Subject: thread trimmer for small knitwear workshops

Hello,

We make sewing-room equipment and sell it from a catalogue to small knitwear workshops. They keep asking for a single-head suction thread trimmer on its own wheeled table. The operator wipes a finished garment past the head, and loose thread ends are drawn in, cut and collected. We expect to sell about 1,000 a year, as a middle-priced product.

It should trim over a width of at least 30 mm, leave tails no longer than 2.5 mm and never nick the knit. Top speed is 3,450 strokes a minute, adjustable downwards. It runs eight hours a day among lint and dropped pins. The waste bin should hold 15 litres and empty without tools. If the cutter jams, it must stop itself within 10 seconds and stay off until reset.

The work surface should be at least 1,050 x 450 mm, on a floor space of 1,400 x 600 mm. Its height must be settable from 780 to 860 mm. The head should move up and down by 50 mm in all and turn 15 degrees each way. The table carries 100 kg of garments, spread out. A 60 N shove rearward on the head must not tip it, and the bin must stand a 100 N downward pull. Anything low enough to step on will be stepped on, with 750 N. Two people carry the machine upstairs, so keep it under 55 kg.

Supply is 220 V, 50 Hz, single phase, through our stock lead with an IEC 60320 C13 connector. It should draw about 500 W in normal work.

We assemble with hand tools at a small bench. Our electronics people may build and test low-voltage boards only, so anything at mains voltage has to be bought in ready approved.

Regards

**Design reasoning**

**What has to move, and what has to stay out of the way**

The operator needs a small head with free space round it. Everything heavy can go elsewhere. I put the head 152 mm behind the front edge and hang motor, blower, bin and controls under the top.

The cutter motor could sit on the head. Blade drag is about 15 N at a 1.5 mm crank, only 0.023 N m, but seals, grease and a loaded cut add to it, and I allow 0.2 N m. At 3,450 rpm that is 72 W. A 120 W permanent-magnet motor gives 0.33 N m, but it is 90 mm across and weighs 2.6 kg, too big and heavy to sit on a head 77 mm wide. So it stands below the top and drives through a flexible shaft with a 4 mm core. The price is a bend to look after: the shaft's least radius is 60 mm.

That bend decides how the head is adjusted. If only the arm slid on its post, the shaft would have to take up all the travel. Instead the whole post slides in its base by 30 mm each way, carrying motor, shaft and head together. The dogs of two set screws run in a keyway, which keeps the post from turning and ends its travel. The arm adds 10 mm and 20 degrees each way. I estimate a shaft radius of 100 mm in the middle and 70 mm at the ends of the ranges.

**Air that carries thread**

An ordinary fan with a 206 mm wheel at 2,800 rpm has a tip speed of 30 m/s, worth about 1 kPa. Drawing an estimated 39 m³/h through 235 mm² of open mouth means 46 m/s, which alone takes 1.3 kPa. The fan loses. A vacuum-cleaner motor has the pressure, but its fast-running brushes suit short use and not eight hours a day. I take a bought side-channel blower: 370 W, 80 m³/h open, 11 kPa blocked, with a brushless induction motor. The 39 m³/h gives 20 m/s in a 26 mm hose.

Thread drops in the bin before the air passes a felt filter, so the blower sees clean air. A relief valve opens at 7 kPa when cloth covers the head, and a bleed ring sets the pull. If the valve sticks, 11 kPa on a 292 mm circle is about 740 N, so the lid has ribs 22 mm deep and the bucket a domed floor. A stop 0.3 mm above the rim takes the force.

**Cutting close without nicking**

A toothed moving blade slides on a fixed one. Seventeen gaps at 2.2 mm pitch span 36.7 mm. A 3 mm crank pin runs in the cross slot of an acetal follower, which turns rotation into a 3 mm stroke with one small part. A rocking lever would need another pivot in a head that has no room for it. At mid-stroke a stalled motor pushes with 0.42 N m / 1.5 mm = 280 N, and harder towards the ends of the stroke. Over 3 x 3.9 mm of slot wall, 280 N is 24 MPa. In normal running the pressure is 1.3 MPa at up to 1.1 m/s, too much for dry acetal, so there is an oil cup and a felt wiper. I treat the follower as a wearing part.

The fixed blade thins towards its tips at 12 degrees, and a 0.4 mm stainless comb lies on that slope. The cloth therefore stays 0.9 mm from the cut at the tips and 2.0 mm at the roots. Both blades are tool steel O1, hardened to 60 HRC and chromed. Follower, spring and both blades come off as one cassette: two cover screws, two guard screws, two blade screws.

**A table that is pushed, stacked and stepped on**

The top is 34 mm plywood under 1 mm laminate. The bearer screws get 28 mm of wood and stop 6 mm short of the laminate. The legs are laser-cut and folded channels, with rectangular tubes sliding inside. Plates with two M8 screws each pinch the channels' lips, which gives 30 mm down and 100 mm up. With 8 kN per screw and friction of 0.1 on two faces, a leg holds 3.2 kN. The right one, nearer the blower, carries about 0.7 kN.

The legs stand 39 mm from the ends of the top, with the bucket inside the left one. With that leg at 391 mm and the bucket outside it, roughly 330 N pressed on the left end would lift the right castors of the empty table. The price is a longer span, over which the top sags an estimated 2 mm under the garments. The bucket needs 118 mm of drop to clear the filter and has 206 mm above the floor, or 176 mm with the top at its lowest. Then it comes out forward.

The low rail runs behind the bucket. It is a lipped channel in S235, 2 mm thick. A step in its middle gives 750 N x 1,077 mm / 4 = 202 N m. A rail 20 mm high has a section modulus of about 840 mm³ and would see 240 MPa, above the 235 MPa yield. So it is 30 mm high, with about 1,500 mm³, and sees 135 MPa. The rear beam has about 5,800 mm³, and the same step bends it to only 36 MPa.

A step on the end of a foot puts 800 N on one castor, and garments raise that to about 1,300 N. Common 50 mm castors for 70 kg, or 690 N, won't do. All four are low machine castors for 150 kg, or 1,470 N, with nylon wheels 28 mm wide and M12 stems.

**Low voltage on our side of the line**

A bought 48 V, 4.2 A supply feeds our speed board, which limits the motor to 3.8 A. The red two-pole rocker switches the supply, and the blower directly. A mains inlet with a 5 A slow fuse takes the stock lead. The steel box has no vents, since pins and lint would find them. Three-core cables run in clips under the top, and a stud in the box earths both motors and the stand. The cutter motor's cable ends in the same box as the mains, so a panel builder supplies box, blower and cutter motor as one set, with our speed board in it, wired and tested.

**Making a thousand**

At this volume a mould pays for the bucket, lid, dome, elbow, filter cage, foot caps and follower. Stand parts are sawn from tube, or cut and folded from sheet. The post base is a gravity die casting, since gussets and boss come free there. The motor bracket is sawn from its own extrusion. The head has many accurate faces in a small block, so it is milled. Its shop also presses in bearings, dowels and suction tube, and the box's shop presses in the studs.

Assembly goes stand first, then top, blower, post base, post and motor. The head is built on the bench and hung on link and arm. Dome, lid, hoses, bucket and control box follow. The box comes on the same cables as blower and cutter motor, and a strap holds it up until its turn.

**Check against the brief**

The approval of the mains set, the front spindle bearing's load in a jam and the unproven mass hold up the release.

- Cutting width: met, 36.6 mm over the comb's slots, for 30 mm. Tails: met, 0.9 to 2.0 mm, with 2.5 mm allowed. Not nicking fine knits: to be tested.
- 3,450 strokes a minute, adjustable: met by the motor's rating. Eight-hour duty: to be tested, above all follower wear and the cutter motor's brushes. How far the supply must be derated in its shut box is to be worked out first. Lint and pins: to be tested, since a pin thinner than the comb's 1.4 mm slots can reach the blades.
- Bin: met, about 17 litres beside the filter, for 15 litres, on two hand latches.
- Jam: the board should trip after about 6 s and stay off until the rocker is cycled; to be tested. The front spindle bearing then sees about 580 N at mid-stroke, and more towards the ends of the stroke, which the same test must cover. The static rating of a 688 bearing is only about 600 N, so a lower current limit or a larger bearing must be settled before release.
- Surface: met, 1,200 x 500 mm, for 1,050 x 450 mm. Floor space: met, about 1,206 x 544 mm with castors swung out, within 1,400 x 600 mm.
- Height: met, 755 to 885 mm, for 780 to 860 mm. Head: met, 60 mm on the post alone and 20 degrees each way, for 50 mm and 15 degrees; the bends of flexible shaft and hose at the ends are to be tested.
- 100 kg spread: met. The right front castor carries most, about 43 kg of its 150 kg.
- Shove on the head: met for tipping. With everything raised, 60 N x 1.04 m = 62 N m stands against 490 N x 0.22 m = 108 N m, a factor of 1.7. That is why the feet reach further out at the back than at the front: 60 mm less would leave 490 N x 0.16 m = 78 N m, a factor of only 1.3. The link's friction joint must hold 60 N x 95 mm = 5.7 N m, which is to be tested.
- Bin pull: with the 100 N at the rim farthest from its screws, and 30 N of weight, the hanger sees (100 N x 226 mm + 30 N x 75 mm) / 258 mm³ = 96 MPa, which is safe against a yield of 355 MPa. Latches, lid hooks and the dome's roof are to be tested.
- Step: met by the sums for the low rail, at 135 of 235 MPa, and for the castors, at 1,300 of 1,470 N. As a castor trails by 17 mm, the foot's wall round its nut then takes 1,300 N x 17 mm = 22 N m, which is to be tested. So is the twist of the rear beam when someone steps on its edge.
- Mass: not shown yet. About 50 kg by estimate leaves under a tenth to the 55 kg, so the bought parts' masses must be had from their makers and added up, and the machine weighed. Power: about 2 A, or 440 VA, in normal work, to be measured; up to 3.5 A at most.
- Mains lead: met, a C14 inlet. Mains parts: all bought in, and wired by the panel builder, as that isn't ours to do. He is still to be found, and the approvals of the parts, and of the whole set with our board in it, are still to be checked. Hand tools: met, since the shops that make head and box press in before delivery all that needs a bench press, at some extra price. Price: not costed.

design.py (build123d, millimetres) builds the pieces and their assembly, and ends with product, the parts list, where each made piece names the folder of its shop programs. Its other words: bodies: what moves as one, the first standing still; joins: how the copies of a body hold; joints: a tree, each at 0 in the pose drawn; after: joints that move first; holds_by: the pair that keeps a setting, or hand, or load; stops: copies that meet at the end of a range; loops: pins that close a linkage; couples: gears, screws, belts and cables; followers: pushed along until they touch; springs: their two ends; cables: drawn only; order: each copy with the way it comes from, and how far; show: about six seconds of the product at work; comes_out: pulls right out; along: threaded on before the wire is fixed; slings: cloth or cord fast to two bodies; carries: the load of its use; yearly: how many are made in a year; spec: the ratings, loads, sizes and flows of such a product; turn: leaves its place by turning; drives: what moves each axis; tools: tool points with their payload. Part 1 of 4:

FILE: design.py
"""Single-head suction thread trimmer on a castored sewing stand.

X runs right from the left end of the top, Y rearward from its front edge, Z up from the floor.
"""
from math import acos, atan, atan2, cos, degrees, hypot, radians, sin, sqrt, tan

from build123d import *


RIGHT, LEFT, REAR, FRONT, UP, DOWN = (1, 0, 0), (-1, 0, 0), (0, 1, 0), (0, -1, 0), (0, 0, 1), (0, 0, -1)
ON = (Align.CENTER, Align.CENTER, Align.MIN)
CUT = Mode.SUBTRACT
SIDES = (-1, 1)
CLEAR = {2.5: 2.9, 3: 3.4, 4: 4.5, 5: 5.5, 6: 6.6, 8: 9}  # clearance holes
PITCH = {2.5: 0.45, 3: 0.5, 4: 0.7, 5: 0.8, 6: 1, 8: 1.25, 10: 1.5}
WASHER_T, SEAL_WASHER_T = 1.6, 1  # ISO 7089 M6; bonded seal M4
NUT = {4: (7, 3.2), 6: (10, 5.2), 8: (13, 6.8)}  # ISO 4032
SPRING_WASHER_T = 1.7  # DIN 6796 M6
SINK = 2.24  # head over thread, ISO 10642
DOWEL_PRESS, DOWEL_PLAY = 0.02, 0.05


def polar(r, angle, centre=(0, 0)):
    return (centre[0] + r * cos(radians(angle)), centre[1] + r * sin(radians(angle)))


def grid(centre, dx, dy):
    return [(centre[0] + i * dx / 2, centre[1] + j * dy / 2) for i in SIDES for j in SIDES]


def row(count, pitch, middle=0):
    return [middle + (k - (count - 1) / 2) * pitch for k in range(count)]


# Table top
TOP_L, TOP_D, TOP_T, TOP_Z = 1200, 500, 35, 785
UNDER = TOP_Z - TOP_T
LIPPING_T, LAMINATE_T = 3, 1
CORE_T = TOP_T - LAMINATE_T
RULE_X, RULE_Y, RULE_PITCH, RULE_TICKS = 150, 22, 10, 91
TICK_W, TICK_DEPTH, TICK_SHORT, TICK_LONG = 1, 0.3, 6, 12
HOSE_HOLE, HOSE_HOLE_D, SHAFT_SLOT_W, POST_HOLE_D = (577, 352), 48, 22, 23
SHAFT_SLOT_Y, SHAFT_SLOT_L = 372, 54  # the flexible shaft's bow moves along it

# Stand
LEG_X = (39, 1161)
STAND_X, LEG_SPAN = sum(LEG_X) / 2, LEG_X[1] - LEG_X[0]
FOOT_W, FOOT_WALL, FOOT_R, FOOT_L, FOOT_Z = 45, 3, 4.5, 494, 74
FOOT_Y = 33  # the feet reach out at the back, against a shove on the head
CAP_WALL, CAP_DEPTH, CAP_EDGE = 3, 13, 2.5
CAP_PLAY, CAP_RIB_OUT, CAP_RIB_R, CAP_RIBS = 0.3, 0.8, (0.7, 1.3), row(2, 24)
CASTOR_IN, CASTOR_NUT_D = 25, 16
LEG_W, LEG_D, LEG_T, LEG_R, LEG_LIP, LEG_H, LEG_Y = 35, 75, 2, 2, 14, 597, 306
LEG_Z = FOOT_Z + FOOT_W
INNER_W, INNER_D, INNER_WALL, INNER_R, INNER_L = 30, 70, 2, 3, 352
BEARER_L, BEARER_T, BEARER_R, BEARER_OUT, BEARER_IN, BEARER_DROP = 330, 4, 4, 16, 36, 23
BEARER_HOLES, BEARER_EARTH = [(12, y) for y in row(2, 280)], (BEARER_IN, 65, -15.5)
INNER_Z = UNDER - BEARER_T - INNER_L
CLAMP_W, CLAMP_H, CLAMP_T, CLAMP_Z, CLAMP_SCREWS = 62, 64, 8, 430, row(2, 32)
BEAM_L, BEAM_H, BEAM_T, BEAM_R, BEAM_FLANGE, BEAM_LIP, BEAM_Z, BEAM_PITCH = LEG_SPAN + 30, 108, 1.5, 1.5, 16, 8, 295, 54
BEAM_CLEAR = LEG_SPAN - LEG_W - 3.5  # the flanges end short of the legs
BEAM_Y = LEG_Y + LEG_D / 2
BEAM_WEB = BEAM_H - 4 * (BEAM_T + BEAM_R)
RIB_L, RIB_W, RIB_H, RIB_R, RIB_X = 164, 6, 3, 2, 453
RAIL_W, RAIL_H, RAIL_WALL, RAIL_R, RAIL_Y, RAIL_Z = 40, 30, 2, 2, 360, FOOT_Z + FOOT_W / 2  # behind the bucket
RAIL_LIP = 11
RAIL_L = LEG_SPAN - FOOT_W
RAIL_SLOTS, RAIL_SLOT_L, RAIL_SLOT_W = row(8, 108), 72, 9
PLUG_T, PLUG_PLAY, KEY_HOLE_D = 8, 0.4, 14
WHEEL_D, WHEEL_W, TRAIL = 50, 28, 17
CASTORS = [(x, FOOT_Y + y) for x in LEG_X for y in (CASTOR_IN, FOOT_L - CASTOR_IN)]
CASTOR_TURNS, BRAKE_SIDES = (-90, 90, 180, 205), (-1, 1, 1, 1)

# Post, arm and link
POST, POST_D, POST_WALL, POST_Z, POST_L = (661, 292), 22, 3, 478, 564
POST_BORE, POST_LEAD, POST_LIFT = POST_D + 0.2, 0.8, 30  # the bores take drawn tube to EN 10305 with its chrome
DOG_D, DOG_L, KEYWAY_W, KEYWAY_DEPTH = 4, 3, 4.2, 1.2  # ISO 4028 M6
BASE_W, BASE_T, BASE_R, BASE_H, BASE_BOSS, BASE_PITCH, BASE_DRAFT = 68, 9, 7, 43, 32, 50, 2
GUSSET_T, BASE_PAD_W, BASE_PAD_OUT, BASE_SET_Z = 6, 14, 22, (19, 34)  # pad and set screws
ARM_Z, ARM_H, ARM_W, ARM_RING, ARM_REACH, ARM_PINCH, ARM_SLIT, ARM_SLIT_L = 995, 24, 14, 30, 102, 23, 3, 68
ARM_TIP_R = 10
LINK_W, LINK_T, PIVOT_HOLE = 18, 5, 6.2

# Head: x right, y down, z rearward from the plane in which the blades meet
HEAD = (622, 152, 900)
HEAD_LEFT, HEAD_RIGHT, HEAD_H, HEAD_D, HEAD_R = -21, 27, 52, 34, 2
PIVOT_Y, PIVOT_Z, PIVOT_DEPTH = -6, 24, 12
ROOM_X, ROOM_W, ROOM_DEPTH, ROOM_R = (-12, 15), 42.5, 12, 3  # crank room
NICHE_X, NICHE_W = 18.5, 20  # for the spring's carrier
CHAMBER_X, CHAMBER_DEPTH, SILL_DEPTH = -15, 15, 3
BEARING_D, BEARING_BORE, BEARING_W, SEAT_Z, LIP_D = 16, 8, 5, 16, 13.5  # 688-2RS C3
SEAT_D, SEAT_LEAD = BEARING_D - 0.01, 0.4  # M7
OIL_Z = 5
BLADE_SCREWS = [(20.5, y) for y in row(2, 30)]
SPRING_SCREWS = [(15, y) for y in row(2, 8)]
PLATE_SCREWS, PLATE_DOWELS, DOWEL_D, DOWEL_L = grid((3.5, 0), 35, 40), [(3.5, y) for y in row(2, 40)], 3, 10
NOZZLE_SCREWS = [(-26.5, y) for y in row(2, 44)]
CAP_SCREWS, CAP_SCREW_Z = row(2, 14), 5
BLADE_THREAD, PLATE_THREAD, CAP_THREAD, GUARD_THREAD = 9, 9, 5, 6  # depths of the threads
FIXED_T, FIXED_W, FIXED_END, FIXED_R, FIXED_BEVEL = 2.5, 44, 25.5, 4, (-23.5, 12)
RELIEF_X, RELIEF_W, RELIEF_DEPTH = (-14, 3.5), 42, 0.25  # only the tooth strip and the heel rail bear
MOVING_T, MOVING_W, MOVING_END, MOVING_R, MOVING_BEVEL, SET_BACK = 1.3, 38, 7, 2, (-22, 15), 0.5
TOOTH_PITCH, GAPS, GAP_ROOT_X, GAP_ROOT, GAP_TAPER, GAP_L = 2.2, 17, -16.5, 1.1, 2.5, 6
MOVING_GAPS = GAPS - 1  # half a pitch off the fixed ones: open near both ends of the stroke, shut in its middle
THROW = 1.5  # half the blade's stroke
GUIDE_W, GUIDE_L, GUIDE_PLAY, GROOVE_DEPTH, GROOVE_L = 3, 20, 0.12, 1.3, 26
PEGS, PEG_HOLE = [(0, -16), (-4, 16)], 3.2  # staggered, so that the moving blade goes on one way only
FOLLOWER_X, FOLLOWER_L, FOLLOWER_T = (-11, 7), 37, 2
YOKE_L, YOKE_W, YOKE_H, YOKE_SLOT, YOKE_DEPTH, YOKE_LEAD = 13, 8, 5.8, 8, 5, 0.5
SEATS, SEAT_SIZE, SEAT_GROOVE, SEAT_FLOOR = [(-9, y) for y in row(2, 26)], (3, 4.4, 1.7), 1.4, 0.5  # for the spring's legs
WIRE_D, COIL_R, COIL_TURNS, COIL_PITCH, COIL_X, SPRING_X, SPRING_R, SPRING_FREE = 1.2, 3, 3, 1.6, 10.5, (-11.3, 17), 2, 31
CARRIER_X, CARRIER_W, CARRIER_H, ARBOR_D, ARBOR_L = (7.5, 13.5, 18), 15, 10.5, 4, 30
GUARD_T, COMB_T, COMB_X, COMB_W, COMB_SLOT, COMB_SLOT_X = 3, 0.4, (-21.6, -13.5), FIXED_W - 0.1, 1.4, (-28, -16)
MOUTH_X, MOUTH_W, MOUTH_R = -29, 38, 1.6
COVER_T, COVER_R, COVER_X, COVER_BACK = 1, 1, 12, 9
WIPER_T = 2
SUCTION_X, NOZZLE_R, NOZZLE_FLANGE_X, NOZZLE_NECK = -34, 14.5, -31, 19
DUCT_R, DUCT_MOUTH, DUCT_FLOOR = 11, 17, 10
PLATE_T, TUBE_SEAT, TUBE_PRESS, TUBE_BORE, TUBE_L = 8, 24, 0.07, 21, 30
CRANK_D, CRANK_Z, CRANK_SHOULDER, PIN_D, PIN_L, PIN_Z, PIN_SET_Z = 12, (7.5, 14.5), 10.5, 3, 12, 2.4, 10.5
CIRCLIP_D, CIRCLIP_OUT, CIRCLIP_T, CIRCLIP_GROOVE, CIRCLIP_ROOM = 6, 12, 0.7, 0.75, (14.5, 1.5)  # DIN 6799 6
TAIL_D = 7.9

# Flexible shaft: union nuts M14 x 1, core ends 4 square
UNION_D, UNION_PITCH, UNION_L, UNION_RELIEF, UNION_BORE = 14, 1, 10, (12.4, 2), 9
SQUARE, SOCKET, SOCKET_DEPTH, SOCKET_DRILL, SOCKET_BACK = 4, 4.1, 8, 4.2, 5
FITTING_AF, FITTING_HEX, FITTING_IN = 17, 5, 6
FERRULE_L, CASING_D = 24, 9
SHAFT_L, SHAFT_BOW = 345, 20  # between the ferrules; its slack bows it rearward
UNION_Z = HEAD_D + PLATE_T + FITTING_HEX + UNION_L
SPINDLE_END = UNION_Z - SOCKET_BACK

# Cutter motor: z up from its top face
MOTOR, MOTOR_D, MOTOR_CAPS, BARREL_L, BARREL_WALL = (622, 356, 597), 90, (21, 14), 102, 5
MOTOR_SHAFT, MOTOR_SHAFT_L, MOTOR_FLAT, MOTOR_PITCH = 8, 15, 0.5, 28
SLEEVE_D, SLEEVE_L, SLEEVE_FLANGE, SLEEVE_T, SLEEVE_BORE, SLEEVE_DEPTH = 20, 30, 38, 3, 16, 22
COUPLING_D, COUPLING_Z, COUPLING_HUB, COUPLING_DEPTH, COUPLING_SET_Z = 15, 3, 17, 13, 6
COUPLING_BORE, COUPLING_L = MOTOR_SHAFT + 0.02, SLEEVE_L + UNION_L - SOCKET_BACK - COUPLING_Z
BRACKET_L, BRACKET_RING, BRACKET_WEB, SADDLE_T, SADDLE_ARC, SADDLE_SCREW_ANGLE = 98, 30, 16, 5, (-71, 2), -12
SADDLE_PAD, SADDLE_SCREWS = 7, row(2, 68, BRACKET_L / 2)
EAR_ANGLE, EAR_OUT, EAR_SLIT, EAR_T, EAR_SCREW_R, EAR_SCREWS = -15, 27, 2, (6, 8), 21, row(3, 38, BRACKET_L / 2)
MOTOR_FROM_POST = (MOTOR[0] - POST[0], MOTOR[1] - POST[1])

# Blower: x left, y up, z rearward from the joint of cover and housing
BLOWER, BLOWER_R, BLOWER_FOOT, BLOWER_FOOT_T, MOUNT_T = (923, 158, 619), 118, 128, 4, 3
BLOWER_BOLTS = grid((BLOWER[0], 250), 205, 88)
RING_R, RING_W, RING_H, FLANGE_T = 99, 19, 32, 10
BLOWER_EARS, BLOWER_EAR_R, BLOWER_EAR_FLARE, BLOWER_RIBS, BOSS_ANGLES = 7, 8.5, 30, 15, (30, 150, 270)
PORT_X, PORT_Y, PORT_D, SILENCER_D, SILENCER_Z = 45, 89, 30, 66, (36, 150)
IMPELLER_R, IMPELLER_W, VANES, BLOWER_SHAFT, SIDE_PLAY = 103, 22, 36, 15, 0.4
FRAME_R, FRAME_Z, STATOR_Z, ROTOR_R = 52, (34, 150), (62, 122), 27
G1, G1_PITCH = 33.25, 2.309  # ISO 228 G1 ports
ADAPTER_THREAD, ADAPTER_RELIEF, ADAPTER_COLLAR, BLEED_SEAT, BLEED_L, BLEED_D = 15, (29.5, 4), (40, 32), 30.4, 22, 10
VALVE_D, VALVE_PITCH, VALVE_THREAD, VALVE_L = 20.96, 1.814, 12, 42  # ISO 7 R1/2
BLEED_RING_D, BLEED_PLAY, BLEED_LEAD = 37, 0.15, 0.7
O_RING, O_CORD, O_GROOVE_W, O_GROOVE_Z = 28, 1.5, 2, ADAPTER_COLLAR[1] + 3.5  # ISO 3601, squeezed 15 %

# Hoses
HOSE_D, HOSE_BORE, HOSE_ROOT, HOSE_PITCH, CUFF = 33, 26, 29.4, 5, 22
SPIGOT_D, SPIGOT_BORE = HOSE_BORE + 0.5, 22
HOSE_RUN_Y, HOSE_RUN_Z, HOSE_CLIPS = 435, 708, (500, 760)

# Bucket, lid and dome
BIN, LID_Z = (230, 165), 555
LID_R, LID_WALL, LID_SKIRT, LID_EDGE, LID_HOLE_R = 155, 3, 15, 4, 62
LID_RIBS, LID_RIB_T, LID_RIB_H, LID_RIB_START, LID_HOOPS, LID_DRAFT = 12, 2, 22, 25, (77, 139.5), 0.6
LID_STOP_R, LID_STOP_GAP, LID_LEAD = (145, 147), 0.3, 1  # suction draws the bucket's rim up against the stop
HOOK_W, HOOK_OUT, HOOK_NOSE = 12, 7, 4
ELBOW_R, ELBOW_ANGLE, ELBOW_TURN, ELBOW_Z, ELBOW_D, ELBOW_OUT = 120, 40, 72, 624, 28, 20
ELBOW_SOCKET, ELBOW_BOSS = (5, -12), 32
ELBOW_AT = (*polar(ELBOW_R, ELBOW_ANGLE, BIN), ELBOW_Z)
DOME_R, DOME_TOP_R, DOME_H, DOME_WALL, DOME_EDGE, DOME_SCREW_R, DOME_TURN = 80, 65, 84, 3, 5, 87, 13
DOME_ROOF, DOME_PAD, DOME_PAD_D, DOME_GASKET_D, DOME_GASKET_T = 4, 2, 9, (164, 146), 3  # the pads leave the gasket 2 thick
DOME_SPIGOT_R, DOME_SPIGOT_ANGLE = 35, 90
DOME_Z = LID_Z + DOME_PAD + DOME_H
HANGER_W, HANGER_T, HANGER_R, HANGER_TURN, HANGER_X = 76, 5, 7.5, -50, (-60, 52, 125)
HANGER_NOTCH, HANGER_NOTCH_R = (-8, 4), 12  # round the blower hose
HANGER_LOW, HANGER_HIGH = [(27, -29), (27, 29), (-40, -29), (-50, -4)], grid((95, 0), 40, 52)
CAGE_PEGS, CAGE_PEG_D, CAGE_PEG_HOLE = [(0, y) for y in row(2, 140)], 4, 4.3
CAGE_FLANGE_R, CAGE_T, CAGE_R, CAGE_L, CAGE_COLLAR, CAGE_WINDOWS, CAGE_WINDOW_W = 79, 2.5, (59, 48), 120, 18, 8, (26, 30)
FIN_DEPTH, FIN_ROOT, FIN_TIP = 11, 3.5, 1.1
BUCKET_Z, BUCKET_H, BUCKET_R, BUCKET_WALL, BUCKET_RIM_R, BUCKET_HEEL = 206, 342, (125, 148.5), 3, 151, 8
FLOOR_R, FLOOR_RISE, GATE_R, GATE_DIMPLE = 112, 14, 8, (4, 1.2)  # domed against the suction
BUCKET_SLOPE = degrees(atan((BUCKET_R[1] - BUCKET_R[0]) / BUCKET_H))
GASKET_T = 5.5  # squeezed to 4
LATCH_Z, LATCH_RIVETS, LATCH_PIVOT, BAIL_PIVOT, BAIL_D, BAIL_W = 504, (-8, -20), 7, (4.2, -12), 1.6, 19
LATCH_OPEN, RIVET_HOLE = 110, 3.1
BAIL_BOW = 8
LATCH_R = BUCKET_R[0] + (LATCH_Z - BUCKET_Z) * tan(radians(BUCKET_SLOPE))

# Control box: x from its middle, y rearward from its front, z up from its underside
BOX, BOX_W, BOX_D, BOX_H, BOX_T, BOX_R, BOX_FLANGE = (648, 25, 698), 160, 130, 51, 1, 1, 15
BOX_GAP = 0.3  # open corners
BOX_LIP, BOX_LID_SCREWS = 9.5, [(x, BOX_D, BOX_H - 5) for x in row(2, 100)]
BOX_SCREWS = grid((0, BOX_D / 2), BOX_W + BOX_FLANGE + 1, 100)
PANEL_Z, ROCKER_X, ROCKER_CUT, ROCKER_TIP, KNOB_X, POT_D, POT_TAB = 24, -50, (22, 28), 10, 53, 7, 7.8
DIAL_R, DIAL_TICKS, DIAL_SWEEP = (11.5, 14.5), 11, 300
INLET_X, INLET_CUT, GLAND_X, GLAND_Z = -52, (27, 31), (8, 34, 60), 30  # IEC 60320 C14 with fuse drawer
BOARD_L, BOARD_W, BOARD_T, BOARD_AT, STANDOFF_L = 46, 78, 1.6, (53, 70), 8
BOARD_HOLES = grid((0, 0), BOARD_L - 10, BOARD_W - 10)
SUPPLY_L, SUPPLY_W, SUPPLY_H, SUPPLY_AT = 101.6, 50.8, 26, (-24, 68)  # the 4 x 2 inch standard size
SUPPLY_HOLES = grid((0, 0), SUPPLY_L - 6.35, SUPPLY_W - 6.35)
EARTH_STUD, LUG_T = (-18, 116), 3
CABLE_D, CABLE_CLIPS = 6, [(520, 260), (716, 260), (770, 260), (420, 330), (200, 330)]  # the last two lead the stand's earth wire along x

# What follows from the sizes above
FOOT_RAIL = (RAIL_Y - FOOT_Y, RAIL_Z - FOOT_Z - FOOT_W / 2)
GASKET_D = (2 * (LID_R - LID_WALL) - 0.4, 2 * LID_STOP_R[1] + 0.4)
KEYWAY_Z, KEYWAY_L = TOP_Z + sum(BASE_SET_Z) / 2 - POST_Z, BASE_SET_Z[1] - BASE_SET_Z[0] + 2 * POST_LIFT + DOG_D
WIRE_Z = MOVING_T + FOLLOWER_T + SEAT_FLOOR + WIRE_D / 2
TOE_T, ARBOR_Z = WIRE_Z - WIRE_D / 2, WIRE_Z + (WIRE_D + ARBOR_D) / 2
SLOPE = Pos(FIXED_BEVEL[0], 0) * Rot(0, FIXED_BEVEL[1], 0) * Pos(-FIXED_BEVEL[0], 0)  # its z = 0 is the fixed blade's bevel
GUARD_SEATS = [(SLOPE * Pos(x, y, GUARD_T - COMB_T)).position for x, y in NOZZLE_SCREWS]
BASE_BOLTS = grid(POST, BASE_PITCH, BASE_PITCH)
LINK_X = HEAD[0] + HEAD_RIGHT
LINK_TOP = (POST[1] - ARM_REACH, ARM_Z)
LINK_LOW = (HEAD[1] + PIVOT_Z, HEAD[2] - PIVOT_Y)
LINK_L = hypot(LINK_TOP[0] - LINK_LOW[0], LINK_TOP[1] - LINK_LOW[1])
BEARER_SCREWS = [(leg + way * x, LEG_Y + y) for leg, way in zip(LEG_X, (1, -1)) for x, y in BEARER_HOLES]
HANGER_SCREWS = [polar(y, HANGER_TURN + 90, polar(x, HANGER_TURN, BIN)) for x, y in HANGER_HIGH]
BOX_FIXINGS = [(BOX[0] + x, BOX[1] + y) for x, y in BOX_SCREWS]
HOSE_FIXINGS = [(x, HOSE_RUN_Y) for x in HOSE_CLIPS]
TOP_HOLES = [(HOSE_HOLE_D, [HOSE_HOLE]), (POST_HOLE_D, [POST]), (CLEAR[6], BASE_BOLTS), (CLEAR[8], BLOWER_BOLTS)]
LAMINATE_HOLES = TOP_HOLES[:-1] + [(18, BLOWER_BOLTS)]
TOP_PILOTS = [(4.5, 30, BEARER_SCREWS + HANGER_SCREWS), (3, 20, BOX_FIXINGS + HOSE_FIXINGS + CABLE_CLIPS)]
DOME_HOLES = [polar(y, HANGER_TURN - DOME_TURN + 90, polar(x, HANGER_TURN - DOME_TURN)) for x, y in HANGER_LOW]
DOME_SPIGOT = polar(DOME_SPIGOT_R, DOME_SPIGOT_ANGLE - DOME_TURN)
LID_SCREWS = [polar(DOME_SCREW_R, DOME_TURN + 90 * k) for k in range(4)]

# Middle lines of the bent pieces
LEG_LINE = [(x * (LEG_W - LEG_T) / 2, y) for x, y in (
    (1, LEG_LIP - LEG_D / 2), (1, (LEG_T - LEG_D) / 2), (-1, (LEG_T - LEG_D) / 2),
    (-1, (LEG_D - LEG_T) / 2), (1, (LEG_D - LEG_T) / 2), (1, LEG_D / 2 - LEG_LIP))]
BEARER_LINE = [(-BEARER_OUT, -BEARER_T / 2), (BEARER_IN - BEARER_T / 2, -BEARER_T / 2), (BEARER_IN - BEARER_T / 2, -BEARER_DROP)]
BEAM_LINE = [(s * y, z) for s in SIDES for y, z in [
    (BEAM_H / 2 - BEAM_LIP, BEAM_FLANGE - BEAM_T / 2), ((BEAM_H - BEAM_T) / 2, BEAM_FLANGE - BEAM_T / 2), ((BEAM_H - BEAM_T) / 2, BEAM_T / 2)][::-s]]
RAIL_LINE = [(s * y, z * (RAIL_H - RAIL_WALL) / 2) for s in SIDES for y, z in [
    (RAIL_W / 2 - RAIL_LIP, -1), ((RAIL_W - RAIL_WALL) / 2, -1), ((RAIL_W - RAIL_WALL) / 2, 1)][::-s]]
HANGER_LINE = [(HANGER_X[0], HANGER_T / 2), (HANGER_X[1] - HANGER_T / 2, HANGER_T / 2),
               (HANGER_X[1] - HANGER_T / 2, UNDER - DOME_Z - HANGER_T / 2), (HANGER_X[2], UNDER - DOME_Z - HANGER_T / 2)]
COVER_LINE = [(COVER_X, -FIXED_T - COVER_T / 2), (HEAD_RIGHT + COVER_T / 2, -FIXED_T - COVER_T / 2), (HEAD_RIGHT + COVER_T / 2, COVER_BACK)]
BOX_SIDE_LINE = [(s * x, z) for s in SIDES for x, z in [
    (BOX_W / 2 + BOX_FLANGE, BOX_H - BOX_T / 2), ((BOX_W - BOX_T) / 2, BOX_H - BOX_T / 2), ((BOX_W - BOX_T) / 2, BOX_T / 2)][::-s]]
BOX_END_LINE = [(BOX_T / 2, BOX_H), (BOX_T / 2, BOX_T / 2), (BOX_D - BOX_T / 2, BOX_T / 2), (BOX_D - BOX_T / 2, BOX_H)]
BOX_LID_LINE = [(0, BOX_T / 2), (BOX_D - 1.5 * BOX_T, BOX_T / 2), (BOX_D - 1.5 * BOX_T, -BOX_LIP)]
BOX_RELIEF = BOX_T + BOX_R + 1


# Sketches and features that several pieces share

def aim(at, z, x=None):
    """A place at a point, with its z along a direction."""
    return Location(Plane(origin=at, z_dir=z, x_dir=x))


def outline(points, plane=Plane.XY):
    """A closed outline through (x, y) or (x, y, corner radius)."""
    with BuildSketch(plane) as sketch:
        with BuildLine():
            Polyline(*[p[:2] for p in points], close=True)
        make_face()
        for x, y, radius in (p for p in points if len(p) == 3 and p[2]):
            fillet(sketch.vertices().sort_by_distance((x, y, 0))[0], radius)
    return sketch.sketch


def section(points):
    """Half the section of a round piece, as (radius, z)."""
    return outline(points, Plane.XZ)


def folded(line, t, r, plane=Plane.XY):
    """The section of a strip t thick along a middle line, bent at the inside radius r."""
    ways = [atan2(b[1] - a[1], b[0] - a[0]) for a, b in zip(line, line[1:])]
    left, right = [], []
    for point, before, after in zip(line, ways[:1] + ways, ways + ways[-1:]):
        turn = atan2(sin(after - before), cos(after - before))
        reach, across = t / 2 / cos(turn / 2), degrees(before + turn / 2) + 90
        radii = (0, 0) if abs(turn) < 1e-6 else (r, r + t) if turn > 0 else (r + t, r)
        left.append((*polar(reach, across, point), radii[0]))
        right.append((*polar(-reach, across, point), radii[1]))
    return outline(right + left[::-1], plane)


def ring(outer, inner, plane=Plane.XY):
    with BuildSketch(plane) as sketch:
        Circle(outer / 2)
        Circle(inner / 2, mode=CUT)
    return sketch.sketch


def box_tube(w, h, wall, r, plane=Plane.XY):
    with BuildSketch(plane) as sketch:
        RectangleRounded(w, h, r)
        RectangleRounded(w - 2 * wall, h - 2 * wall, r - wall, mode=CUT)
    return sketch.sketch


def hexagon(af, z=0):
    return outline([polar(af / sqrt(3), 60 * k) for k in range(6)], Plane.XY.offset(z))


def level(z):
    return Plane.XY.offset(z)


def holes(points, way, d, depth):
    """Flat-ended holes from each point along a direction."""
    with Locations(*[aim(p, way) for p in points]):
        Cylinder(d / 2, depth, align=ON, mode=CUT)


def tapped(points, way, d, depth):
    """Blind threads, with the tap drill's hole three pitches deeper."""
    holes(points, way, d, depth)
    holes(points, way, d - PITCH[d], depth + 3 * PITCH[d])


def countersinks(points, way, d):
    with Locations(*[aim(p, way) for p in points]):
        Cone(SINK * d / 2, d / 2, (SINK - 1) * d / 2, align=ON, mode=CUT)


def lead_in(point, way, d, size):
    """A chamfer at the mouth of a bore."""
    with Locations(aim(point, way)):
        Cone(d / 2 + size, d / 2, size, align=ON, mode=CUT)


def at_z(points, z):
    return [(*p, z) for p in points]


def tangent(point, centre, r):
    """Where a line from the point touches the circle, on the counter-clockwise side."""
    dx, dy = point[0] - centre[0], point[1] - centre[1]
    return polar(r, degrees(atan2(dy, dx) + acos(r / hypot(dx, dy))), centre)


# Table top

def top_outline():
    return outline([(LIPPING_T, LIPPING_T), (TOP_L - LIPPING_T, LIPPING_T), (TOP_L - LIPPING_T, TOP_D - LIPPING_T), (LIPPING_T, TOP_D - LIPPING_T)])


def shaft_slot():
    with BuildSketch() as sketch:
        with Locations((MOTOR[0], SHAFT_SLOT_Y)):
            SlotOverall(SHAFT_SLOT_L, SHAFT_SLOT_W, rotation=90)
    return sketch.sketch


def make_top_core():
    with BuildPart() as core:
        extrude(top_outline(), CORE_T)
        extrude(shaft_slot(), CORE_T, mode=CUT)
        for d, places in TOP_HOLES:
            holes(at_z(places, 0), UP, d, CORE_T)
        countersinks(at_z(BLOWER_BOLTS, TOP_T), DOWN, 8)
        for d, depth, places in TOP_PILOTS:
            holes(at_z(places, 0), UP, d, depth)
    return core.part


def make_laminate():
    with BuildPart() as sheet:
        extrude(top_outline(), LAMINATE_T)
        extrude(shaft_slot(), LAMINATE_T, mode=CUT)
        for d, places in LAMINATE_HOLES:
            holes(at_z(places, 0), UP, d, LAMINATE_T)
        with BuildSketch(level(LAMINATE_T)):  # the centimetre rule along the front edge
            for k in range(RULE_TICKS):
                length = TICK_SHORT if k % 5 else TICK_LONG
                with Locations((RULE_X + k * RULE_PITCH, RULE_Y + length / 2)):
                    SlotCenterToCenter(length, TICK_W, rotation=90)
        extrude(amount=-TICK_DEPTH, mode=CUT)
    return sheet.part


def lipping(length):
    with BuildPart() as strip:
        Box(length, LIPPING_T, TOP_T)
    return strip.part


def make_long_lipping():
    return lipping(TOP_L)


def make_end_lipping():
    return lipping(TOP_D - 2 * LIPPING_T)


# Stand

def foot(inward):
    """A square tube along y; the rail's screw goes in through a key hole in the outer wall."""
    with BuildPart() as tube:
        extrude(box_tube(FOOT_W, FOOT_W, FOOT_WALL, FOOT_R, Plane.XZ), FOOT_L, dir=REAR)
        holes([(0, y, -FOOT_W / 2) for y in (CASTOR_IN, FOOT_L - CASTOR_IN)], UP, CASTOR_NUT_D, FOOT_WALL)
        holes([(0, *FOOT_RAIL)], (inward, 0, 0), CLEAR[8], FOOT_W / 2)
        holes([(0, *FOOT_RAIL)], (-inward, 0, 0), KEY_HOLE_D, FOOT_W / 2)
    return tube.part


def make_left_foot():
    return foot(1)


def make_right_foot():
    return foot(-1)


def make_foot_cap():
    """Pushed over the foot's end, which eight tapered ribs grip; its mouth is at z = 0."""
    mouth, rib = FOOT_W + 2 * CAP_PLAY + 2 * CAP_DEPTH * tan(radians(0.6)), FOOT_W / 2 + CAP_RIB_OUT
    with BuildPart() as cap:
        with BuildSketch():
            RectangleRounded(FOOT_W + 2 * CAP_WALL + 0.4, FOOT_W + 2 * CAP_WALL + 0.4, FOOT_R + 2)
        extrude(amount=CAP_DEPTH + CAP_WALL, taper=1)
        chamfer(cap.edges().group_by(Axis.Z)[-1], CAP_EDGE)
        with BuildSketch():
            RectangleRounded(mouth, mouth, FOOT_R)
        extrude(amount=CAP_DEPTH, taper=0.6, mode=CUT)
        fillet(cap.faces().filter_by_position(Axis.Z, CAP_DEPTH, CAP_DEPTH)[0].edges(), 0.7)
        with PolarLocations(rib, 4):
            with Locations(*[(0, y) for y in CAP_RIBS]):
                Cone(*CAP_RIB_R, CAP_DEPTH, align=ON)
    return cap.part


def make_left_leg():
    """A lipped channel, open toward the other leg."""
    with BuildPart() as leg:
        extrude(folded(LEG_LINE, LEG_T, LEG_R), LEG_H, dir=UP)
        holes([(0, LEG_D / 2, z - LEG_Z) for z in row(2, BEAM_PITCH, BEAM_Z)], FRONT, CLEAR[8], LEG_T)
    return leg.part


def make_right_leg():
    with BuildPart() as leg:
        add(make_left_leg())
        mirror(about=Plane.YZ, mode=Mode.REPLACE)
    return leg.part


def make_inner_leg():
    """Slides in the leg: with the clamps slack, the top is set 30 lower to 100 higher."""
    with BuildPart() as tube:
        extrude(box_tube(INNER_W, INNER_D, INNER_WALL, INNER_R), INNER_L)
        holes([(INNER_W / 2, y, CLAMP_Z - INNER_Z) for y in CLAMP_SCREWS], LEFT, CLEAR[8], INNER_WALL)
    return tube.part


def bent_bearer():
    with BuildPart() as bearer:
        extrude(folded(BEARER_LINE, BEARER_T, BEARER_R, Plane.XZ), BEARER_L / 2, both=True)
        holes(at_z(BEARER_HOLES, 0), DOWN, 7, BEARER_T)
    return bearer.part


def make_bearer():
    with BuildPart() as bearer:
        add(bent_bearer())
        holes([BEARER_EARTH], LEFT, CLEAR[4], BEARER_T)
    return bearer.part


def clamp_plate(d):
    with BuildPart() as plate:
        with BuildSketch():
            RectangleRounded(CLAMP_W, CLAMP_H, 5)
        extrude(amount=CLAMP_T)
        holes([(x, 0, 0) for x in CLAMP_SCREWS], UP, d, CLAMP_T)
    return plate.part


def make_leg_clamp():
    """Lies on the leg's lips, and pinches them against the inner leg."""
    return clamp_plate(CLEAR[8])


def make_nut_plate():
    """Welded into the inner leg; it backs the tube's wall under both lips."""
    return clamp_plate(8)


def make_rear_beam():
    """A lipped channel with a pressed rib near each end; the bare web lies on the legs' backs."""
    with BuildPart() as beam:
        extrude(folded(BEAM_LINE, BEAM_T, BEAM_R, Plane.YZ), BEAM_CLEAR / 2, both=True)
        Box(BEAM_L, BEAM_WEB, BEAM_T, align=ON)
        for z, mode in ((BEAM_T, Mode.ADD), (0, CUT)):
            for side in SIDES:
                with BuildSketch(level(z)):
                    with Locations((side * RIB_X, 0)):
                        RectangleRounded(RIB_L + 2 * RIB_H, RIB_W + 2 * RIB_H, RIB_H + RIB_R)
                extrude(amount=RIB_H, taper=45, mode=mode)
        holes(at_z(grid((0, 0), LEG_SPAN, BEAM_PITCH), 0), UP, CLEAR[8], BEAM_T)
    return beam.part


def make_low_rail():
    """A slotted channel with lips turned in below; it bears an operator's step."""
    with BuildPart() as rail:
        extrude(folded(RAIL_LINE, RAIL_WALL, RAIL_R, Plane.YZ), RAIL_L / 2, both=True)
        with BuildSketch():
            with Locations(*[(x, 0) for x in RAIL_SLOTS]):
                SlotOverall(RAIL_SLOT_L, RAIL_SLOT_W)
        extrude(amount=RAIL_H / 2, mode=CUT)
    return rail.part


def make_rail_plug():
    with BuildPart() as plug:
        with BuildSketch():
            RectangleRounded(RAIL_W - 2 * RAIL_WALL - PLUG_PLAY, RAIL_H - 2 * RAIL_WALL - PLUG_PLAY, 2)
        extrude(amount=PLUG_T)
        holes([(0, 0, 0)], UP, 8, PLUG_T)
    return plug.part


# Post, arm and link

def keyway():
    with BuildSketch(Plane.XZ.offset(-POST_D / 2)) as sketch:
        with Locations((0, KEYWAY_Z)):
            SlotOverall(KEYWAY_L, KEYWAY_W, rotation=90)
    return sketch.sketch


def make_post():
    """The dogs of the base's set screws bear in its keyway: they clock it, and end its travel."""
    with BuildPart() as post:
        extrude(ring(POST_D, POST_D - 2 * POST_WALL), POST_L)
        chamfer(post.edges().filter_by(GeomType.CIRCLE).sort_by(SortBy.RADIUS)[-2:], POST_LEAD)
        extrude(keyway(), KEYWAY_DEPTH, dir=FRONT, mode=CUT)
    return post.part


def base_casting(stock=0):
    """Flange, boss, three gussets and the pad for the set screws, with stock under the flange."""
    lean = (BASE_H - BASE_T) * tan(radians(BASE_DRAFT))
    with BuildPart() as casting:
        with BuildSketch(level(-stock)):
            grow = stock * tan(radians(BASE_DRAFT))
            RectangleRounded(BASE_W + 2 * grow, BASE_W + 2 * grow, BASE_R + grow)
        extrude(amount=BASE_T + stock, taper=BASE_DRAFT)
        with BuildSketch(level(BASE_T)):
            Circle(BASE_BOSS / 2 + lean)
        extrude(amount=BASE_H - BASE_T, taper=BASE_DRAFT)
        for angle in (0, 180, 270):
            for z, out, t in ((BASE_T, BASE_W / 2 - 2.5, GUSSET_T + lean), (BASE_H - 3, BASE_BOSS / 2 - 1, GUSSET_T - lean)):
                with BuildSketch(level(z)):
                    with PolarLocations(out / 2, 1, angle):
                        Rectangle(out, t)
            loft()
        with BuildSketch(level(BASE_T)):
            with Locations((0, (BASE_PAD_OUT + lean) / 2)):
                RectangleRounded(BASE_PAD_W + 2 * lean, BASE_PAD_OUT + lean, 3)
        extrude(amount=BASE_H - BASE_T, taper=BASE_DRAFT)
        fillet(casting.faces().filter_by(Plane.XY).group_by(Axis.Z)[1].sort_by(SortBy.AREA)[-1].inner_wires()[0].edges(), 1.5)
        fillet([edge for edge in casting.edges() if edge.bounding_box().size.Z > BASE_H / 2 and hypot(edge.center().X, edge.center().Y) < BASE_BOSS / 2 + lean], 1.5)
    return casting.part


def make_post_base():
    with BuildPart() as base:
        add(base_casting())
        holes([(0, 0, 0)], UP, POST_BORE, BASE_H)
        lead_in((0, 0, 0), UP, POST_BORE, POST_LEAD)
        holes(at_z(grid((0, 0), BASE_PITCH, BASE_PITCH), 0), UP, CLEAR[6], BASE_T)
        holes([(0, 0, z) for z in BASE_SET_Z], REAR, 6, BASE_W / 2)
    return base.part


def arm_outline():
    with BuildSketch() as sketch:
        Circle(ARM_RING / 2)
        Rectangle(ARM_W, ARM_REACH + ARM_H / 2, align=(Align.CENTER, Align.MAX))
        fillet([v for v in sketch.vertices() if -ARM_RING / 2 < v.Y < -1], 7)
    return sketch.sketch


def make_arm():
    """Slit from the bore forward, so that the first screw draws it shut on the post."""
    with BuildPart() as arm:
        extrude(arm_outline(), ARM_H / 2, both=True)
        fillet(arm.edges().filter_by(Axis.X).group_by(Axis.Y)[0], ARM_TIP_R)
        with BuildSketch():
            Circle(POST_BORE / 2)
            with Locations((0, -ARM_SLIT_L / 2)):
                SlotCenterToCenter(ARM_SLIT_L, ARM_SLIT, rotation=90)
        extrude(amount=ARM_H / 2, both=True, mode=CUT)
        lead_in((0, 0, -ARM_H / 2), UP, POST_BORE, POST_LEAD)
        holes([(-ARM_W / 2, -y, 0) for y in (ARM_PINCH, ARM_REACH)], RIGHT, PIVOT_HOLE, ARM_W)
    return arm.part


def make_link():
    with BuildPart() as link:
        with BuildSketch():
            SlotCenterToCenter(LINK_L, LINK_W)
        extrude(amount=LINK_T)
        holes([(x, 0, 0) for x in row(2, LINK_L)], UP, PIVOT_HOLE, LINK_T)
    return link.part


# Head

def housing_outline(plane=Plane.XY):
    return outline([(HEAD_LEFT, -HEAD_H / 2), (HEAD_RIGHT, -HEAD_H / 2, HEAD_R), (HEAD_RIGHT, HEAD_H / 2, HEAD_R), (HEAD_LEFT, HEAD_H / 2)], plane)


def bay(x0, x1, width, r, plane=Plane.XY):
    """A pocket between two x, with round corners."""
    return outline([(x0, -width / 2, r), (x1, -width / 2, r), (x1, width / 2, r), (x0, width / 2, r)], plane)


def face_slope(z):
    """Takes off all that stands in front of a plane parallel to the fixed blade's bevel."""
    with Locations(SLOPE * Pos(HEAD_LEFT, 0, z)):
        Box(2 * HEAD_H, 2 * HEAD_H, HEAD_D, align=(Align.CENTER, Align.CENTER, Align.MAX), mode=CUT)


def make_head_housing():
    with BuildPart() as housing:
        extrude(housing_outline(level(-FIXED_T)), HEAD_D + FIXED_T, dir=UP)
        extrude(bay(HEAD_LEFT, HEAD_RIGHT, FIXED_W + 0.1, 0), FIXED_T, dir=DOWN, mode=CUT)  # seat of the fixed blade and the guard's comb
        face_slope(-COMB_T)
        extrude(bay(HEAD_LEFT - 10, ROOM_X[1], ROOM_W, ROOM_R), SILL_DEPTH, dir=UP, mode=CUT)  # way of the moving blade
        extrude(bay(*ROOM_X, ROOM_W, ROOM_R), ROOM_DEPTH, dir=UP, mode=CUT)
        extrude(bay(CARRIER_X[0], NICHE_X, NICHE_W, ROOM_R), ROOM_DEPTH, dir=UP, mode=CUT)
        extrude(bay(HEAD_LEFT - 10, CHAMBER_X, ROOM_W, ROOM_R), CHAMBER_DEPTH, dir=UP, mode=CUT)  # suction chamber
        holes([(0, 0, 0)], UP, LIP_D, HEAD_D)
        holes([(0, 0, SEAT_Z)], UP, SEAT_D, HEAD_D - SEAT_Z)
        lead_in((0, 0, HEAD_D), DOWN, SEAT_D, SEAT_LEAD)
        holes(at_z(PLATE_DOWELS, HEAD_D), DOWN, DOWEL_D - DOWEL_PRESS, DOWEL_L / 2)
        tapped(at_z(BLADE_SCREWS, 0), UP, 3, BLADE_THREAD)
        tapped(at_z(PLATE_SCREWS, HEAD_D), DOWN, 3, PLATE_THREAD)
        tapped([(HEAD_RIGHT, y, CAP_SCREW_Z) for y in CAP_SCREWS], LEFT, 3, CAP_THREAD)
        tapped([(HEAD_RIGHT, PIVOT_Y, PIVOT_Z)], LEFT, 6, PIVOT_DEPTH)
        holes([(0, -HEAD_H / 2, OIL_Z)], REAR, 5, (HEAD_H - ROOM_W) / 2)
    return housing.part


def rounded_end(points, r, plane=Plane.XY):
    """An outline, symmetric about x, through the points and round the suction axis."""
    touch = tangent(points[-1], (SUCTION_X, 0), r)
    upper = [p[:2] for p in points] + [touch]
    with BuildSketch(plane) as sketch:
        with BuildLine():
            Polyline(*[(x, -y) for x, y in upper[::-1]], *upper)
            ThreePointArc(touch, (SUCTION_X - r, 0), (touch[0], -touch[1]))
        make_face()
        for x, y, radius in (p for p in points if len(p) == 3):
            for side in SIDES:
                fillet(sketch.vertices().sort_by_distance((x, side * y, 0))[0], radius)
    return sketch.sketch


NOZZLE_SIDE = [(NOZZLE_FLANGE_X, HEAD_H / 2, 2), (NOZZLE_FLANGE_X, NOZZLE_NECK, 7)]


def nozzle_outline(plane=Plane.XY):
    return rounded_end([(HEAD_LEFT, HEAD_H / 2), *NOZZLE_SIDE], NOZZLE_R, plane)


def plate_outline():
    return rounded_end([(HEAD_RIGHT, HEAD_H / 2, HEAD_R), *NOZZLE_SIDE], NOZZLE_R)


def duct_outline(plane=Plane.XY):
    return rounded_end([(HEAD_LEFT + 12, DUCT_MOUTH), (HEAD_LEFT, DUCT_MOUTH)], DUCT_R, plane)


def make_nozzle():
    """Open toward the housing's suction chamber; the back plate closes it, and the guard lies on its sloped front."""
    with BuildPart() as nozzle:
        extrude(nozzle_outline(), HEAD_D, dir=UP)
        face_slope(GUARD_T - COMB_T)
        extrude(duct_outline(level(DUCT_FLOOR)), HEAD_D, dir=UP, mode=CUT)
        extrude(bay(MOUTH_X, HEAD_LEFT + 10, MOUTH_W, ROOM_R), DUCT_FLOOR + 1, dir=UP, mode=CUT)
        tapped(GUARD_SEATS, SLOPE.z_axis.direction, 2.5, GUARD_THREAD)
        tapped(at_z(NOZZLE_SCREWS, HEAD_D), DOWN, 3, PLATE_THREAD)
    return nozzle.part


def make_back_plate():
    """Two dowels centre the shaft fitting on the spindle."""
    with BuildPart() as plate:
        extrude(plate_outline(), PLATE_T, dir=UP)
        holes([(0, 0, 0)], UP, UNION_D, PLATE_T)
        holes([(0, 0, 0)], UP, *CIRCLIP_ROOM)
        holes([(SUCTION_X, 0, 0)], UP, TUBE_SEAT, PLATE_T)
        holes(at_z(PLATE_SCREWS + NOZZLE_SCREWS, 0), UP, CLEAR[3], PLATE_T)
        holes(at_z(PLATE_DOWELS, 0), UP, DOWEL_D + DOWEL_PLAY, PLATE_T)
    return plate.part


TUBE_PROFILE = [(TUBE_SEAT / 2 - 0.4, -PLATE_T), ((TUBE_SEAT + TUBE_PRESS) / 2, 1 - PLATE_T), ((TUBE_SEAT + TUBE_PRESS) / 2, 0),
                (SPIGOT_D / 2, 0), (SPIGOT_D / 2, TUBE_L - 2), (SPIGOT_D / 2 - 1, TUBE_L)]


def make_suction_tube():
    with BuildPart() as tube:
        revolve(section([(TUBE_BORE / 2, -PLATE_T), *TUBE_PROFILE, (TUBE_BORE / 2, TUBE_L)]), Axis.Z)
    return tube.part


def stub(d, relief, shoulder, end):
    """The outline of a male thread from its shoulder to its end, with relief groove and lead-in."""
    way, lead = (1 if end > shoulder else -1), (d - relief[0]) / 2
    return [(relief[0] / 2, shoulder), (relief[0] / 2, shoulder + way * relief[1]), (d / 2, shoulder + way * relief[1]), (d / 2, end - way * lead), (d / 2 - lead, end)]


def make_shaft_fitting():
    """A hexagon nipple, M14 x 1 at both ends, for the flexible shaft's union nut."""
    end = FITTING_HEX + UNION_L
    with BuildPart() as fitting:
        revolve(section([(0, -FITTING_IN), *stub(UNION_D, UNION_RELIEF, 0, -FITTING_IN)[::-1], *stub(UNION_D, UNION_RELIEF, FITTING_HEX, end), (0, end)]), Axis.Z)
        extrude(hexagon(FITTING_AF), FITTING_HEX)
        holes([(0, 0, -FITTING_IN)], UP, UNION_BORE, FITTING_IN + end)
    return fitting.part


def square_socket(z):
    """Takes the core's square end, from z downward."""
    extrude(outline(grid((0, 0), SOCKET, SOCKET)[:2] + grid((0, 0), SOCKET, SOCKET)[:1:-1], level(z)), SOCKET_DEPTH, dir=DOWN, mode=CUT)
    holes([(0, 0, z)], DOWN, SOCKET_DRILL, SOCKET_DEPTH + 3)


SPINDLE_PROFILE = [(CRANK_D / 2, CRANK_Z[0]), (CRANK_D / 2, CRANK_Z[1]), (CRANK_SHOULDER / 2, CRANK_Z[1]), (CRANK_SHOULDER / 2, SEAT_Z),
                   (BEARING_BORE / 2 + 0.003, SEAT_Z), (BEARING_BORE / 2 + 0.003, HEAD_D + 1), (TAIL_D / 2, HEAD_D + 1.5),
                   (TAIL_D / 2, SPINDLE_END - 0.4), (TAIL_D / 2 - 0.4, SPINDLE_END)]


def make_spindle():
    with BuildPart() as spindle:
        revolve(section([(0, CRANK_Z[0]), *SPINDLE_PROFILE, (0, SPINDLE_END)]), Axis.Z)
        extrude(ring(CRANK_D, CIRCLIP_D, level(HEAD_D)), CIRCLIP_GROOVE, mode=CUT)
        square_socket(SPINDLE_END)
        holes([(-THROW, 0, CRANK_Z[0])], UP, PIN_D, PIN_Z + PIN_L - CRANK_Z[0])
        holes([(-THROW, 0, PIN_SET_Z)], RIGHT, 3, CRANK_D)
    return spindle.part


SPACER_D, SPACER_L = BEARING_D - 0.1, HEAD_D - SEAT_Z - 2 * BEARING_W


def make_bearing_spacer():
    with BuildPart() as spacer:
        extrude(ring(SPACER_D, LIP_D), SPACER_L)
    return spacer.part

def tooth_gaps(count):
    """The tapered gaps between a blade's teeth."""
    root, spread = GAP_ROOT / 2, GAP_L * tan(radians(GAP_TAPER))
    with BuildSketch() as sketch:
        with Locations(*[(GAP_ROOT_X, y) for y in row(count, TOOTH_PITCH)]):
            Circle(root)
            Polygon((0, -root), (0, root), (-GAP_L, root + spread), (-GAP_L, -root - spread), align=None)
    return sketch.sketch


def bevel(edge, angle, side):
    """What the wheel takes off the back of the teeth."""
    return outline([(edge, 0), (edge + 12, side * 12 * tan(radians(angle))), (edge, side * 12 * tan(radians(angle)))], Plane.XZ)


def blade_outline(tip, end, width, r):
    return outline([(tip, -width / 2), (end, -width / 2, r), (end, width / 2, r), (tip, width / 2)])


def make_fixed_blade():
    with BuildPart() as blade:
        extrude(blade_outline(HEAD_LEFT, FIXED_END, FIXED_W, FIXED_R), FIXED_T, dir=DOWN)
        extrude(tooth_gaps(GAPS), FIXED_T, dir=DOWN, mode=CUT)
        extrude(bevel(*FIXED_BEVEL, -1), FIXED_W, both=True, mode=CUT)
        extrude(bay(*RELIEF_X, RELIEF_W, ROOM_R), RELIEF_DEPTH, dir=DOWN, mode=CUT)
        with BuildSketch():
            SlotOverall(GROOVE_L, GUIDE_W + GUIDE_PLAY, rotation=90)
        extrude(amount=-GROOVE_DEPTH, mode=CUT)
        for d, places in ((3, BLADE_SCREWS), (2.5, SPRING_SCREWS)):
            holes(at_z(places, 0), DOWN, CLEAR[d], FIXED_T)
            countersinks(at_z(places, -FIXED_T), UP, d)
    return blade.part


def make_moving_blade():
    with BuildPart() as blade:
        extrude(blade_outline(HEAD_LEFT + SET_BACK, MOVING_END, MOVING_W, MOVING_R), MOVING_T, dir=UP)
        extrude(tooth_gaps(MOVING_GAPS), MOVING_T, dir=UP, mode=CUT)
        extrude(bevel(*MOVING_BEVEL, 1), MOVING_W, both=True, mode=CUT)
        with BuildSketch():
            SlotOverall(GUIDE_L + GUIDE_PLAY, GUIDE_W + GUIDE_PLAY, rotation=90)
        extrude(amount=MOVING_T, mode=CUT)
        holes(at_z(PEGS, 0), UP, PEG_HOLE, MOVING_T)
    return blade.part


def make_follower():
    """The crank pin runs in its cross slot; its rib drives the moving blade and slides in the fixed one.

    The spring's legs lie in its two seats and swing with it, so that they don't rub."""
    with BuildPart() as follower:
        extrude(bay(*FOLLOWER_X, FOLLOWER_L, 2), FOLLOWER_T, dir=UP)
        with BuildSketch(level(FOLLOWER_T)):
            SlotOverall(YOKE_L, YOKE_W)
        extrude(amount=YOKE_H - FOLLOWER_T, taper=1)
        with BuildSketch(level(YOKE_H)):
            SlotOverall(YOKE_SLOT, PIN_D + GUIDE_PLAY)
        extrude(amount=-YOKE_DEPTH, mode=CUT)
        chamfer(follower.faces().sort_by(Axis.Z)[-1].inner_wires()[0].edges(), YOKE_LEAD)
        with Locations(*at_z(SEATS, FOLLOWER_T)):
            Box(*SEAT_SIZE, align=ON)
        with Locations(*at_z(SEATS, FOLLOWER_T + SEAT_FLOOR)):
            Box(SEAT_SIZE[0], SEAT_GROOVE, SEAT_SIZE[2], align=ON, mode=CUT)
        with BuildSketch():
            SlotOverall(GUIDE_L, GUIDE_W, rotation=90)
        extrude(amount=-(MOVING_T + GROOVE_DEPTH - 0.2))
        with BuildSketch():
            with Locations(*PEGS):
                Circle(GUIDE_W / 2)
        extrude(amount=0.2 - MOVING_T)
    return follower.part


LEG_WIRE_Y = SEATS[1][1]
BRIDGE_Y = LEG_WIRE_Y - COIL_TURNS * COIL_PITCH


def make_blade_spring():
    """A double torsion spring: its bridge lies on the carrier's toe, and each leg, wound up in fitting, presses the follower with 8 N."""
    with BuildPart() as spring:
        with BuildLine() as wire:
            for side in SIDES:
                Line((SPRING_X[0], side * LEG_WIRE_Y, WIRE_Z), (COIL_X, side * LEG_WIRE_Y, WIRE_Z))
                halves = [(COIL_X, side * (LEG_WIRE_Y - k * COIL_PITCH / 2), WIRE_Z + 2 * COIL_R * (k % 2)) for k in range(2 * COIL_TURNS + 1)]
                for k, ends in enumerate(zip(halves, halves[1:])):
                    TangentArc(*ends, tangent=LEFT if k % 2 else RIGHT)
            FilletPolyline(*[(x, side * BRIDGE_Y, WIRE_Z) for side in SIDES for x in (COIL_X, SPRING_X[1])[::-side]], radius=SPRING_R)
        with BuildSketch(Plane(origin=(SPRING_X[0], -LEG_WIRE_Y, WIRE_Z), z_dir=RIGHT)):
            Circle(WIRE_D / 2)
        sweep(path=wire.wire())
    return spring.part


def make_spring_carrier():
    """Screwed to the fixed blade: with spring, follower and moving blade they come off the head as one cassette."""
    with BuildPart() as carrier:
        extrude(bay(CARRIER_X[0], CARRIER_X[2], CARRIER_W, 0.5), CARRIER_H, dir=UP)
        extrude(bay(CARRIER_X[1], CARRIER_X[2], CARRIER_W, 0, level(TOE_T)), CARRIER_H, dir=UP, mode=CUT)
        holes([(COIL_X, -CARRIER_W / 2, ARBOR_Z)], REAR, ARBOR_D - DOWEL_PRESS, CARRIER_W)
        holes(at_z(SPRING_SCREWS, 0), UP, 2.5, TOE_T)
    return carrier.part


def guard_outline(plane=Plane.XY):
    return rounded_end([(COMB_X[1], COMB_W / 2, 1), (COMB_X[0], COMB_W / 2), (COMB_X[0], HEAD_H / 2), *NOZZLE_SIDE], NOZZLE_R, plane)


def make_guard():
    """Its thin comb lies on the fixed blade's bevel, between the housing's rails, and holds the cloth 1 to 2 from the cut."""
    with BuildPart() as guard:
        extrude(guard_outline(level(-COMB_T)), GUARD_T, dir=UP)
        extrude(bay(COMB_X[0], COMB_X[1], HEAD_H, 0), GUARD_T, dir=UP, mode=CUT)
        extrude(bay(MOUTH_X, COMB_X[1], MOUTH_W, MOUTH_R), GUARD_T, dir=UP, mode=CUT)
        with BuildSketch():
            with Locations(*[(sum(COMB_SLOT_X) / 2, y) for y in row(GAPS, TOOTH_PITCH)]):
                SlotOverall(COMB_SLOT_X[1] - COMB_SLOT_X[0], COMB_SLOT)
        extrude(amount=-COMB_T, mode=CUT)
        holes(at_z(NOZZLE_SCREWS, -COMB_T), UP, CLEAR[2.5], GUARD_T)
        countersinks(at_z(NOZZLE_SCREWS, -COMB_T), UP, 2.5)
    return guard.part


def make_blade_cover():
    with BuildPart() as cover:
        extrude(folded(COVER_LINE, COVER_T, COVER_R, Plane.XZ), FIXED_W / 2, both=True)
        holes([(HEAD_RIGHT, y, CAP_SCREW_Z) for y in CAP_SCREWS], RIGHT, CLEAR[3], COVER_T)
    return cover.part


def make_wiper():
    """Felt on the sill: it keeps lint out of the crank room and spreads the oil."""
    with BuildPart() as felt:
        Box(ROOM_X[0] - CHAMBER_X, ROOM_W - 0.2, WIPER_T, align=ON)
    return felt.part


# Cutter motor's fittings

COUPLING_PROFILE = [(COUPLING_D / 2, 0), (COUPLING_D / 2, COUPLING_HUB), (TAIL_D / 2, COUPLING_HUB), (TAIL_D / 2, COUPLING_L - 0.4), (TAIL_D / 2 - 0.4, COUPLING_L)]


def make_coupling():
    with BuildPart() as coupling:
        revolve(section([(0, 0), *COUPLING_PROFILE, (0, COUPLING_L)]), Axis.Z)
        holes([(0, 0, 0)], UP, COUPLING_BORE, COUPLING_DEPTH)
        square_socket(COUPLING_L)
        holes([(0, 0, COUPLING_SET_Z)], RIGHT, 3, COUPLING_D)
    return coupling.part


def make_coupling_sleeve():
    end = SLEEVE_L + UNION_L
    with BuildPart() as sleeve:
        revolve(section([(0, 0), (SLEEVE_FLANGE / 2, 0), (SLEEVE_FLANGE / 2, SLEEVE_T), (SLEEVE_D / 2, SLEEVE_T), (SLEEVE_D / 2, SLEEVE_L),
                         *stub(UNION_D, UNION_RELIEF, SLEEVE_L, end), (0, end)]), Axis.Z)
        holes([(0, 0, 0)], UP, SLEEVE_BORE, SLEEVE_DEPTH)
        holes([(0, 0, 0)], UP, UNION_BORE, end)
        holes([(x, 0, 0) for x in row(2, MOTOR_PITCH)], UP, CLEAR[4], SLEEVE_T)
    return sleeve.part


def bracket_outline():
    """The extrusion: a saddle for the motor, a web, and a ring with a lug round the post."""
    toward = degrees(atan2(MOTOR_FROM_POST[1], MOTOR_FROM_POST[0]))
    with BuildSketch() as sketch:
        with BuildLine():
            CenterArc(MOTOR_FROM_POST, MOTOR_D / 2 + SADDLE_T, SADDLE_ARC[0], SADDLE_ARC[1] - SADDLE_ARC[0])
            Polyline(polar(MOTOR_D / 2 + SADDLE_T, SADDLE_ARC[0], MOTOR_FROM_POST), MOTOR_FROM_POST, polar(MOTOR_D / 2 + SADDLE_T, SADDLE_ARC[1], MOTOR_FROM_POST))
        make_face()
        Circle(BRACKET_RING / 2)
        with PolarLocations(0, 1, toward):
            Rectangle(BRACKET_RING, BRACKET_WEB, align=(Align.MIN, Align.CENTER))
        with Locations(Pos(*polar(MOTOR_D / 2, SADDLE_SCREW_ANGLE, MOTOR_FROM_POST)) * Rot(0, 0, SADDLE_SCREW_ANGLE)):
            RectangleRounded(2 * SADDLE_PAD, 14, 1)
        with Locations(Rot(0, 0, EAR_ANGLE) * Pos(0, (EAR_T[1] - EAR_T[0]) / 2)):
            RectangleRounded(EAR_OUT, sum(EAR_T) + EAR_SLIT, 1.5, align=(Align.MIN, Align.CENTER))
        with Locations(MOTOR_FROM_POST):
            Circle(MOTOR_D / 2, mode=CUT)
    return sketch.sketch


SADDLE_WAY, EAR_WAY = (*polar(1, SADDLE_SCREW_ANGLE), 0), (*polar(1, EAR_ANGLE - 90), 0)
SADDLE_SEATS = [(*polar(MOTOR_D / 2 + SADDLE_PAD, SADDLE_SCREW_ANGLE, MOTOR_FROM_POST), z) for z in SADDLE_SCREWS]
EAR_MIDDLES = [(*polar(EAR_SCREW_R, EAR_ANGLE), z) for z in EAR_SCREWS]
EAR_SEATS = [tuple(Vector(p) + Vector(EAR_WAY) * (EAR_SLIT / 2 + EAR_T[0])) for p in EAR_MIDDLES]
